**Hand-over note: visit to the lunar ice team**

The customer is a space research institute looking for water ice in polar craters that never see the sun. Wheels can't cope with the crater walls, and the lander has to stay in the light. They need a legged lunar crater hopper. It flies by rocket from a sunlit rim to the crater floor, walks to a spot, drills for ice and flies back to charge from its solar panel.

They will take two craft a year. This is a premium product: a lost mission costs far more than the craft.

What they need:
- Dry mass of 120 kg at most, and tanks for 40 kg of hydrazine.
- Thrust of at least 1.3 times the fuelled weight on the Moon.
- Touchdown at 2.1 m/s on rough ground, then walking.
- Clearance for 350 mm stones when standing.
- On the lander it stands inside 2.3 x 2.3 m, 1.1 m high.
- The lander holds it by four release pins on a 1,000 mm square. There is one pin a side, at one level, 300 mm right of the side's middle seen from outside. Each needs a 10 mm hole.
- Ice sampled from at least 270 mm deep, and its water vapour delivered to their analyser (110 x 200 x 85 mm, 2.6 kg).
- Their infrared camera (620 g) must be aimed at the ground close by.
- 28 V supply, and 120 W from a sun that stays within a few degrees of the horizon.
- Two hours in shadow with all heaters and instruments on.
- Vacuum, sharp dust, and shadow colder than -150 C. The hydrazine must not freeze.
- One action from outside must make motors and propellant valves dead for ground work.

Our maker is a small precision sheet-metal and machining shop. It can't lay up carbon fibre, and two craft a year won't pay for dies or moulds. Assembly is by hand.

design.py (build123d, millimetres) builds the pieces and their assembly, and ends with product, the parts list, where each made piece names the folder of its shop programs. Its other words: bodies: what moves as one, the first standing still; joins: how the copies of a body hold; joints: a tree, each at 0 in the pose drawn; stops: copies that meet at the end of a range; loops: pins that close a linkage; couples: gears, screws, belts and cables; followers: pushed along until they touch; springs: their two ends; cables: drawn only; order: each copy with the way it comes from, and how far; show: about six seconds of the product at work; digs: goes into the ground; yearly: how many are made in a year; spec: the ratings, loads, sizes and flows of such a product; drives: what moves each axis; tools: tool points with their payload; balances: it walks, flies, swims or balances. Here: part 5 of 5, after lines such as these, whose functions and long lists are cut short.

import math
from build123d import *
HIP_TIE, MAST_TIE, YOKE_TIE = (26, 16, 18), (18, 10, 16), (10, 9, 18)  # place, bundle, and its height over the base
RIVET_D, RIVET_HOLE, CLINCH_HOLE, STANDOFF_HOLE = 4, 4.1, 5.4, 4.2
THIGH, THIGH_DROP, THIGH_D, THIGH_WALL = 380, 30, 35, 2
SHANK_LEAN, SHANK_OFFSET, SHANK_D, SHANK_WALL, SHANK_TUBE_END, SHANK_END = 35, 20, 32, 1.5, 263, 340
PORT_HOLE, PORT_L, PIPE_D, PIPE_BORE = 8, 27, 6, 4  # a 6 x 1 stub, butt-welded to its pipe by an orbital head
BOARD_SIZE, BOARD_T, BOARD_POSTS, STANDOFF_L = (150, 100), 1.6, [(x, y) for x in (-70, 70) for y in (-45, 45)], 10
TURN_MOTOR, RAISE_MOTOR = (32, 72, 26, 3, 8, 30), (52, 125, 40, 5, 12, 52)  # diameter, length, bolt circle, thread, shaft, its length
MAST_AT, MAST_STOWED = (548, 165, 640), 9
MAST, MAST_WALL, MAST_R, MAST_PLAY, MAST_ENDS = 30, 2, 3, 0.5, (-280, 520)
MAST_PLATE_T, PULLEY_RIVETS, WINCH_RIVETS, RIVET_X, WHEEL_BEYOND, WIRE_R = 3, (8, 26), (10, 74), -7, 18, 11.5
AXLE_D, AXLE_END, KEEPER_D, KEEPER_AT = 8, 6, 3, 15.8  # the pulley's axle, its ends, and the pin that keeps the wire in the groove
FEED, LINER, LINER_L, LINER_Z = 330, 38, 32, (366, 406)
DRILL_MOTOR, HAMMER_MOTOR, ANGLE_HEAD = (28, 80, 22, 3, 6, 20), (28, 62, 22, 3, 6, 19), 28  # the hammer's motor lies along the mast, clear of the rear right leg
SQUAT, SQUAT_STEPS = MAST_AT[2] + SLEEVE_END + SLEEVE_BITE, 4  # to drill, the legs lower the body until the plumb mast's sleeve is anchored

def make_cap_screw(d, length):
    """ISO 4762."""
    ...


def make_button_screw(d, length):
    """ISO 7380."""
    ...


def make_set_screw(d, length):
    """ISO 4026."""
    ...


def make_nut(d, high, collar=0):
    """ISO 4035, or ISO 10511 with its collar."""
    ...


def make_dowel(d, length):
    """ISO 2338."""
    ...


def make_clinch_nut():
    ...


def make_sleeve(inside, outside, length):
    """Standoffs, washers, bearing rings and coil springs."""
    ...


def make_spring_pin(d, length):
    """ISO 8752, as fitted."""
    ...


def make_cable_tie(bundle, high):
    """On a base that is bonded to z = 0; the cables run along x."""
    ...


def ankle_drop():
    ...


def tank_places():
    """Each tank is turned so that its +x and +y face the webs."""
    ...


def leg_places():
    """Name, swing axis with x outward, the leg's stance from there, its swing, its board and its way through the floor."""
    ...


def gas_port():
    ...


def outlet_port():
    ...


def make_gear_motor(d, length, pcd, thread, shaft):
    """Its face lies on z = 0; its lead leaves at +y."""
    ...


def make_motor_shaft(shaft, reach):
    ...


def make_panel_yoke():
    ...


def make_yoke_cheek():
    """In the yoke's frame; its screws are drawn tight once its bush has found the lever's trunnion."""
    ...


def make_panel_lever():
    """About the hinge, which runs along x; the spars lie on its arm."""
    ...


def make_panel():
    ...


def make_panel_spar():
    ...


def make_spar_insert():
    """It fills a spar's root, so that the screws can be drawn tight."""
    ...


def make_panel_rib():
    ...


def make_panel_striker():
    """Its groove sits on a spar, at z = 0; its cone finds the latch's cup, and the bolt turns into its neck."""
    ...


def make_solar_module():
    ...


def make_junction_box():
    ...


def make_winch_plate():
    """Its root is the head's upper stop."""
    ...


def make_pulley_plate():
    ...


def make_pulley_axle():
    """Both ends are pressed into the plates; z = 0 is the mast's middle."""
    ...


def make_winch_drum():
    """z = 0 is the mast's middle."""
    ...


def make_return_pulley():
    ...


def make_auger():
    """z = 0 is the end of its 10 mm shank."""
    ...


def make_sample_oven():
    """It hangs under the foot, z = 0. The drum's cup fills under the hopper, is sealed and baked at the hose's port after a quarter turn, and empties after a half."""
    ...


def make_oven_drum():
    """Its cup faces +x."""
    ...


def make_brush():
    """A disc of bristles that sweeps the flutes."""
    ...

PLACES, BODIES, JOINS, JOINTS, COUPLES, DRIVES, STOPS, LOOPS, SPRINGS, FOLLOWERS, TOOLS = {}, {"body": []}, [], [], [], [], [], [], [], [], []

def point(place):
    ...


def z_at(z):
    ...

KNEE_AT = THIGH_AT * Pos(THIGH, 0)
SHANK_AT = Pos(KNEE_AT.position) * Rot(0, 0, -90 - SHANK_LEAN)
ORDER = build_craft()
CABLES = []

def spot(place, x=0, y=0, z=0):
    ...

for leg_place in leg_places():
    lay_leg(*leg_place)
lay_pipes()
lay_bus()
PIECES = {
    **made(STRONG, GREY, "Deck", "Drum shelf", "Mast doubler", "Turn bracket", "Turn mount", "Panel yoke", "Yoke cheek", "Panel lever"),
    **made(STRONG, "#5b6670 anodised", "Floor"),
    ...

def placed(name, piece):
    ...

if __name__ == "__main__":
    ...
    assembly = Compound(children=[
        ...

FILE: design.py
        *placed("Sample oven", make_sample_oven()),  # Sample oven
        *placed("Oven drum", make_oven_drum()),  # Oven drum
        *placed("Brush", make_brush()),  # Brush
        *placed("Mast tie", make_cable_tie(*MAST_TIE[1:])),  # Mast tie
        *placed("Pulley plate", make_pulley_plate()),  # Pulley plate
        *placed("Return pulley", make_return_pulley()),  # Return pulley
        *placed("Pulley axle", make_pulley_axle()),  # Pulley axle
        *placed("Dowel 3x36", make_dowel(KEEPER_D, MAST + 2 * MAST_PLATE_T)),  # Dowel 3x36
        *placed("Winch plate", make_winch_plate()),  # Winch plate
        *placed("Winch motor", make_gear_motor(*DRILL_MOTOR[:5])),  # Winch motor
        *placed("Winch motor shaft", make_motor_shaft(*DRILL_MOTOR[4:])),  # Winch motor shaft
        *placed("Winch drum", make_winch_drum()),  # Winch drum
        *placed("Auger", make_auger()),  # Auger
        *placed("Panel yoke", make_panel_yoke()),  # Panel yoke
        *placed("Yoke tie", make_cable_tie(*YOKE_TIE[1:])),  # Yoke tie
        *placed("Raise motor", make_gear_motor(*RAISE_MOTOR[:5])),  # Raise motor
        *placed("Raise motor shaft", make_motor_shaft(*RAISE_MOTOR[4:])),  # Raise motor shaft
        *placed("Panel lever", make_panel_lever()),  # Panel lever
        *placed("Spring pin 5x24", make_spring_pin(5, 24)),  # Spring pin 5x24
        *placed("Yoke cheek", make_yoke_cheek()),  # Yoke cheek
        *placed("Panel", make_panel()),  # Panel
        *placed("Panel spar", make_panel_spar()),  # Panel spar
        *placed("Spar insert", make_spar_insert()),  # Spar insert
        *placed("Panel striker", make_panel_striker()),  # Panel striker
        *placed("Panel rib", make_panel_rib()),  # Panel rib
        *placed("Solar module", make_solar_module()),  # Solar module
        *placed("Junction box", make_junction_box()),  # Junction box
        *placed("Button screw M3x6", make_button_screw(3, 6)),  # Button screw M3x6
        *placed("Button screw M3x8", make_button_screw(3, 8)),  # Button screw M3x8
        *placed("Button screw M3x35", make_button_screw(3, 35)),  # Button screw M3x35
        *placed("Button screw M4x8", make_button_screw(4, 8)),  # Button screw M4x8
        *placed("Button screw M4x12", make_button_screw(4, 12)),  # Button screw M4x12
        *placed("Button screw M4x25", make_button_screw(4, 25)),  # Button screw M4x25
        *placed("Button screw M5x10", make_button_screw(5, 10)),  # Button screw M5x10
        *placed("Button screw M5x12", make_button_screw(5, 12)),  # Button screw M5x12
        *placed("Button screw M5x16", make_button_screw(5, 16)),  # Button screw M5x16
        *placed("Cap screw M3x8", make_cap_screw(3, 8)),  # Cap screw M3x8
        *placed("Cap screw M3x12", make_cap_screw(3, 12)),  # Cap screw M3x12
        *placed("Cap screw M3x55", make_cap_screw(3, 55)),  # Cap screw M3x55
        *placed("Cap screw M4x10", make_cap_screw(4, 10)),  # Cap screw M4x10
        *placed("Cap screw M4x12", make_cap_screw(4, 12)),  # Cap screw M4x12
        *placed("Cap screw M4x16", make_cap_screw(4, 16)),  # Cap screw M4x16
        *placed("Cap screw M4x20", make_cap_screw(4, 20)),  # Cap screw M4x20
        *placed("Cap screw M4x30", make_cap_screw(4, 30)),  # Cap screw M4x30
        *placed("Cap screw M4x35", make_cap_screw(4, 35)),  # Cap screw M4x35
        *placed("Cap screw M4x60", make_cap_screw(4, 60)),  # Cap screw M4x60
        *placed("Cap screw M5x10", make_cap_screw(5, 10)),  # Cap screw M5x10
        *placed("Cap screw M5x20", make_cap_screw(5, 20)),  # Cap screw M5x20
        *placed("Cap screw M5x40", make_cap_screw(5, 40)),  # Cap screw M5x40
        *placed("Cap screw M6x12", make_cap_screw(6, 12)),  # Cap screw M6x12
        *placed("Cap screw M6x16", make_cap_screw(6, 16)),  # Cap screw M6x16
        *placed("Cap screw M6x20", make_cap_screw(6, 20)),  # Cap screw M6x20
        *placed("Clinch nut M4", make_clinch_nut()),  # Clinch nut M4
        *placed("Lock nut M4", make_nut(4, 3.2, 1.8)),  # Lock nut M4
        *placed("Lock nut M8", make_nut(8, 6.8, 2.4)),  # Lock nut M8
        *placed("Output screw M4x10", make_cap_screw(4, 10)),  # Output screw M4x10
        *placed("Output screw M4x16", make_cap_screw(4, 16)),  # Output screw M4x16
        *placed("Set screw M3x4", make_set_screw(3, 4)),  # Set screw M3x4
        *placed("Set screw M3x5", make_set_screw(3, 5)),  # Set screw M3x5
        *placed("Set screw M4x5", make_set_screw(4, 5)),  # Set screw M4x5
        *placed("Set screw M4x6", make_set_screw(4, 6)),  # Set screw M4x6
        *placed("Set screw M5x5", make_set_screw(5, 5)),  # Set screw M5x5
        *placed("Standoff M3x10", make_sleeve(3, STANDOFF_HOLE, STANDOFF_L)),  # Standoff M3x10
        *placed("Thin nut M6", make_nut(6, 3)),  # Thin nut M6
    ])

LEGS = [leg[0] for leg in leg_places()]


def pose(hip, knee, legs=LEGS):
    return {f"{leg} {joint}": angle for leg in legs for joint, angle in (("hip", hip), ("crank", hip + knee))}


def swung(angle, legs):
    return {f"{leg} swing": angle if leg.startswith("front") else -angle for leg in legs}


def leg_angles(drop):
    """The thigh's rise and the angle inside the knee, with the body sunk by drop over feet that stay where they stand."""
    ankle = spot(SHANK_AT, SHANK_END, SHANK_OFFSET) - Vector(0, ankle_drop())
    shank, reach = (ankle - KNEE_AT.position).length, math.hypot(ankle.X, ankle.Y + drop)
    rise = math.atan2(ankle.Y + drop, ankle.X) + math.acos((THIGH ** 2 + reach ** 2 - shank ** 2) / (2 * THIGH * reach))
    knee = math.acos((THIGH ** 2 + shank ** 2 - reach ** 2) / (2 * THIGH * shank))
    return math.degrees(rise), math.degrees(knee)


def squatting(step):
    """All six legs, so many steps down from the stance."""
    return pose(*[round(now - stance, 1) for now, stance in zip(leg_angles(SQUAT * step / SQUAT_STEPS), leg_angles(0))])


TRIPODS = LEGS[::2], LEGS[1::2]
product = {
    "name": "Six-legged lunar crater hopper",
    "yearly": 2,
    "pieces": PIECES,
    "bodies": BODIES,
    "joins": JOINS,
    "joints": JOINTS,
    "stops": STOPS,
    "loops": LOOPS,
    "couples": COUPLES,
    "followers": FOLLOWERS,
    "springs": SPRINGS,
    "drives": DRIVES,
    "tools": TOOLS,
    # Supply, all:
    #   28 V bus: two batteries of 30 Ah, 60 A each, each by two 7 mm single cores to the power unit; the solar panel charges them, 5 A, by a 4 mm cable.
    #   28 V drives: the power unit's contactor and a 20 A fuse for each of the eight driver boards, by 6 mm cables that also carry the CAN pair.
    #   28 V propulsion: the power unit's relay and a 5 A fuse for each valve block, by a 5 mm cable; the computer only sends them orders, on its CAN pair.
    #   28 V heaters: always live, a 5 A fuse a quadrant, on cores of their own in those cables. Thermostats keep all hydrazine at 10 to 20 C: 40 W in a tank's
    #     blanket by a 3 mm lead, 5 W in the valve block, 2 W in each thruster, and 3 W a metre in the tape under each pipe's wrap. Each driver board takes its 9 W heater and its converter from this rail, by a 1 A fuse.
    #   28 V instruments: 9 A, fused, to the computer by a 5 mm cable, and from there with data to radio, cameras, lamp and sensors.
    #   28 V analyser and latches: 3 A, fused, through the power unit's drive contactor, on cores of their own in that cable to the computer's second rail, and from there with data to analyser and both panel latches.
    #   3.3 V: 0.5 A from each board's converter, for its processor, the encoders and the load cell.
    # Boards 1 to 6, one a leg: J1 to J3 take swing, hip and crank by 6 mm cables (phases 11 A rated and 29 A peak, brake, both encoders);
    #   J5 takes the foot's load cell and J6 the shank camera by 2.5 mm cables, in chafe sleeves, through thigh and hip plate. Camera and brakes have 0.5 A fuses.
    # Board 7: panel turn and panel fold by 4 mm cables, mast swing by a 6 mm cable, each with brake, motor encoder and absolute output encoder.
    # Board 8: winch, drill and hammer motors by 4 mm cables along the mast, each with its encoder, the winch with its brake.
    # The analyser works the oven's heater and motor from its own supply by a 3 mm lead, so the drive contactor cuts them too; the baked-out vapour reaches it through a heated 4 mm hose.
    # Valve blocks: a 6 mm pipe from each tank, a 6 mm ring main behind the latch valves, and a 2 mm lead and a 4 mm pipe to each thruster, all butt-welded.
    # Helium: a 4 mm pipe with flare unions from bottle to regulator, and 6 mm pipes to the tanks.
    "cables": CABLES,
    "order": ORDER,
    "balances": True,
    "digs": ["Auger-1", "Auger sleeve-1"],
    "show": [
        {"move": {**pose(30, -10, TRIPODS[0]), **swung(20, TRIPODS[0]), **swung(-12, TRIPODS[1])}, "seconds": 0.5},
        {"move": pose(0, 0, TRIPODS[0]), "seconds": 0.3},
        {"move": {**pose(25, -45, TRIPODS[1]), **swung(0, LEGS)}, "seconds": 0.5},
        {"move": {**pose(0, 0), "panel turn": 40, "mast swing": 90 - MAST_STOWED}, "seconds": 0.7},
        *[{"move": squatting(step + 1), "seconds": 0.15, "steady": True} for step in range(SQUAT_STEPS)],
        {"move": {"feed": FEED - 5, "drill motor": 1800, "hammer cam": 1440}, "seconds": 1.4},
        {"move": {"feed": 0, "panel turn": 0, "oven drum": 90}, "seconds": 0.6},
        *[{"move": squatting(step), "seconds": 0.15, "steady": True} for step in reversed(range(SQUAT_STEPS))],  # the sleeve leaves the ground before the mast swings
        {"move": {"mast swing": 0, "panel fold": 90, "oven drum": 180}, "seconds": 0.8},
        {"move": {**pose(40, -45), "left latch": 180, "front latch": 180}, "seconds": 0.5},
    ],
    # Landing: the legs reach down (hip -10, knee 18), the buffers cover the first 20 ms, and the hips then give way at 96 N m, 250 to 300 N a foot.
    # From 2.1 m/s the fuelled craft stops in 260 mm, its belly 280 over the ground, the hips at 270 deg/s; the braking shunt takes the energy.
    "spec": {
        "grams": 95000,
        "volts": 28,
        "hot": {f"Heater blanket-{k}": 30 for k in range(1, len(tank_places()) + 1)},
        "loads": [{"in": "Tank bowl-1", "bar": 19}, {"on": "Foot pad-1", "newtons": 300, "way": [0, 0, 1]}],  # feed pressure, and one foot's share of a landing at 2.1 m/s
        "flows": [{"of": "hydrazine", "bar": 19, "in": point(tank * gas_port() * z_at(PORT_L - 2)), "out": point(tank * outlet_port() * z_at(PORT_L - 2)), "bore": 3.5} for tank in tank_places()[:1]],
    },
}
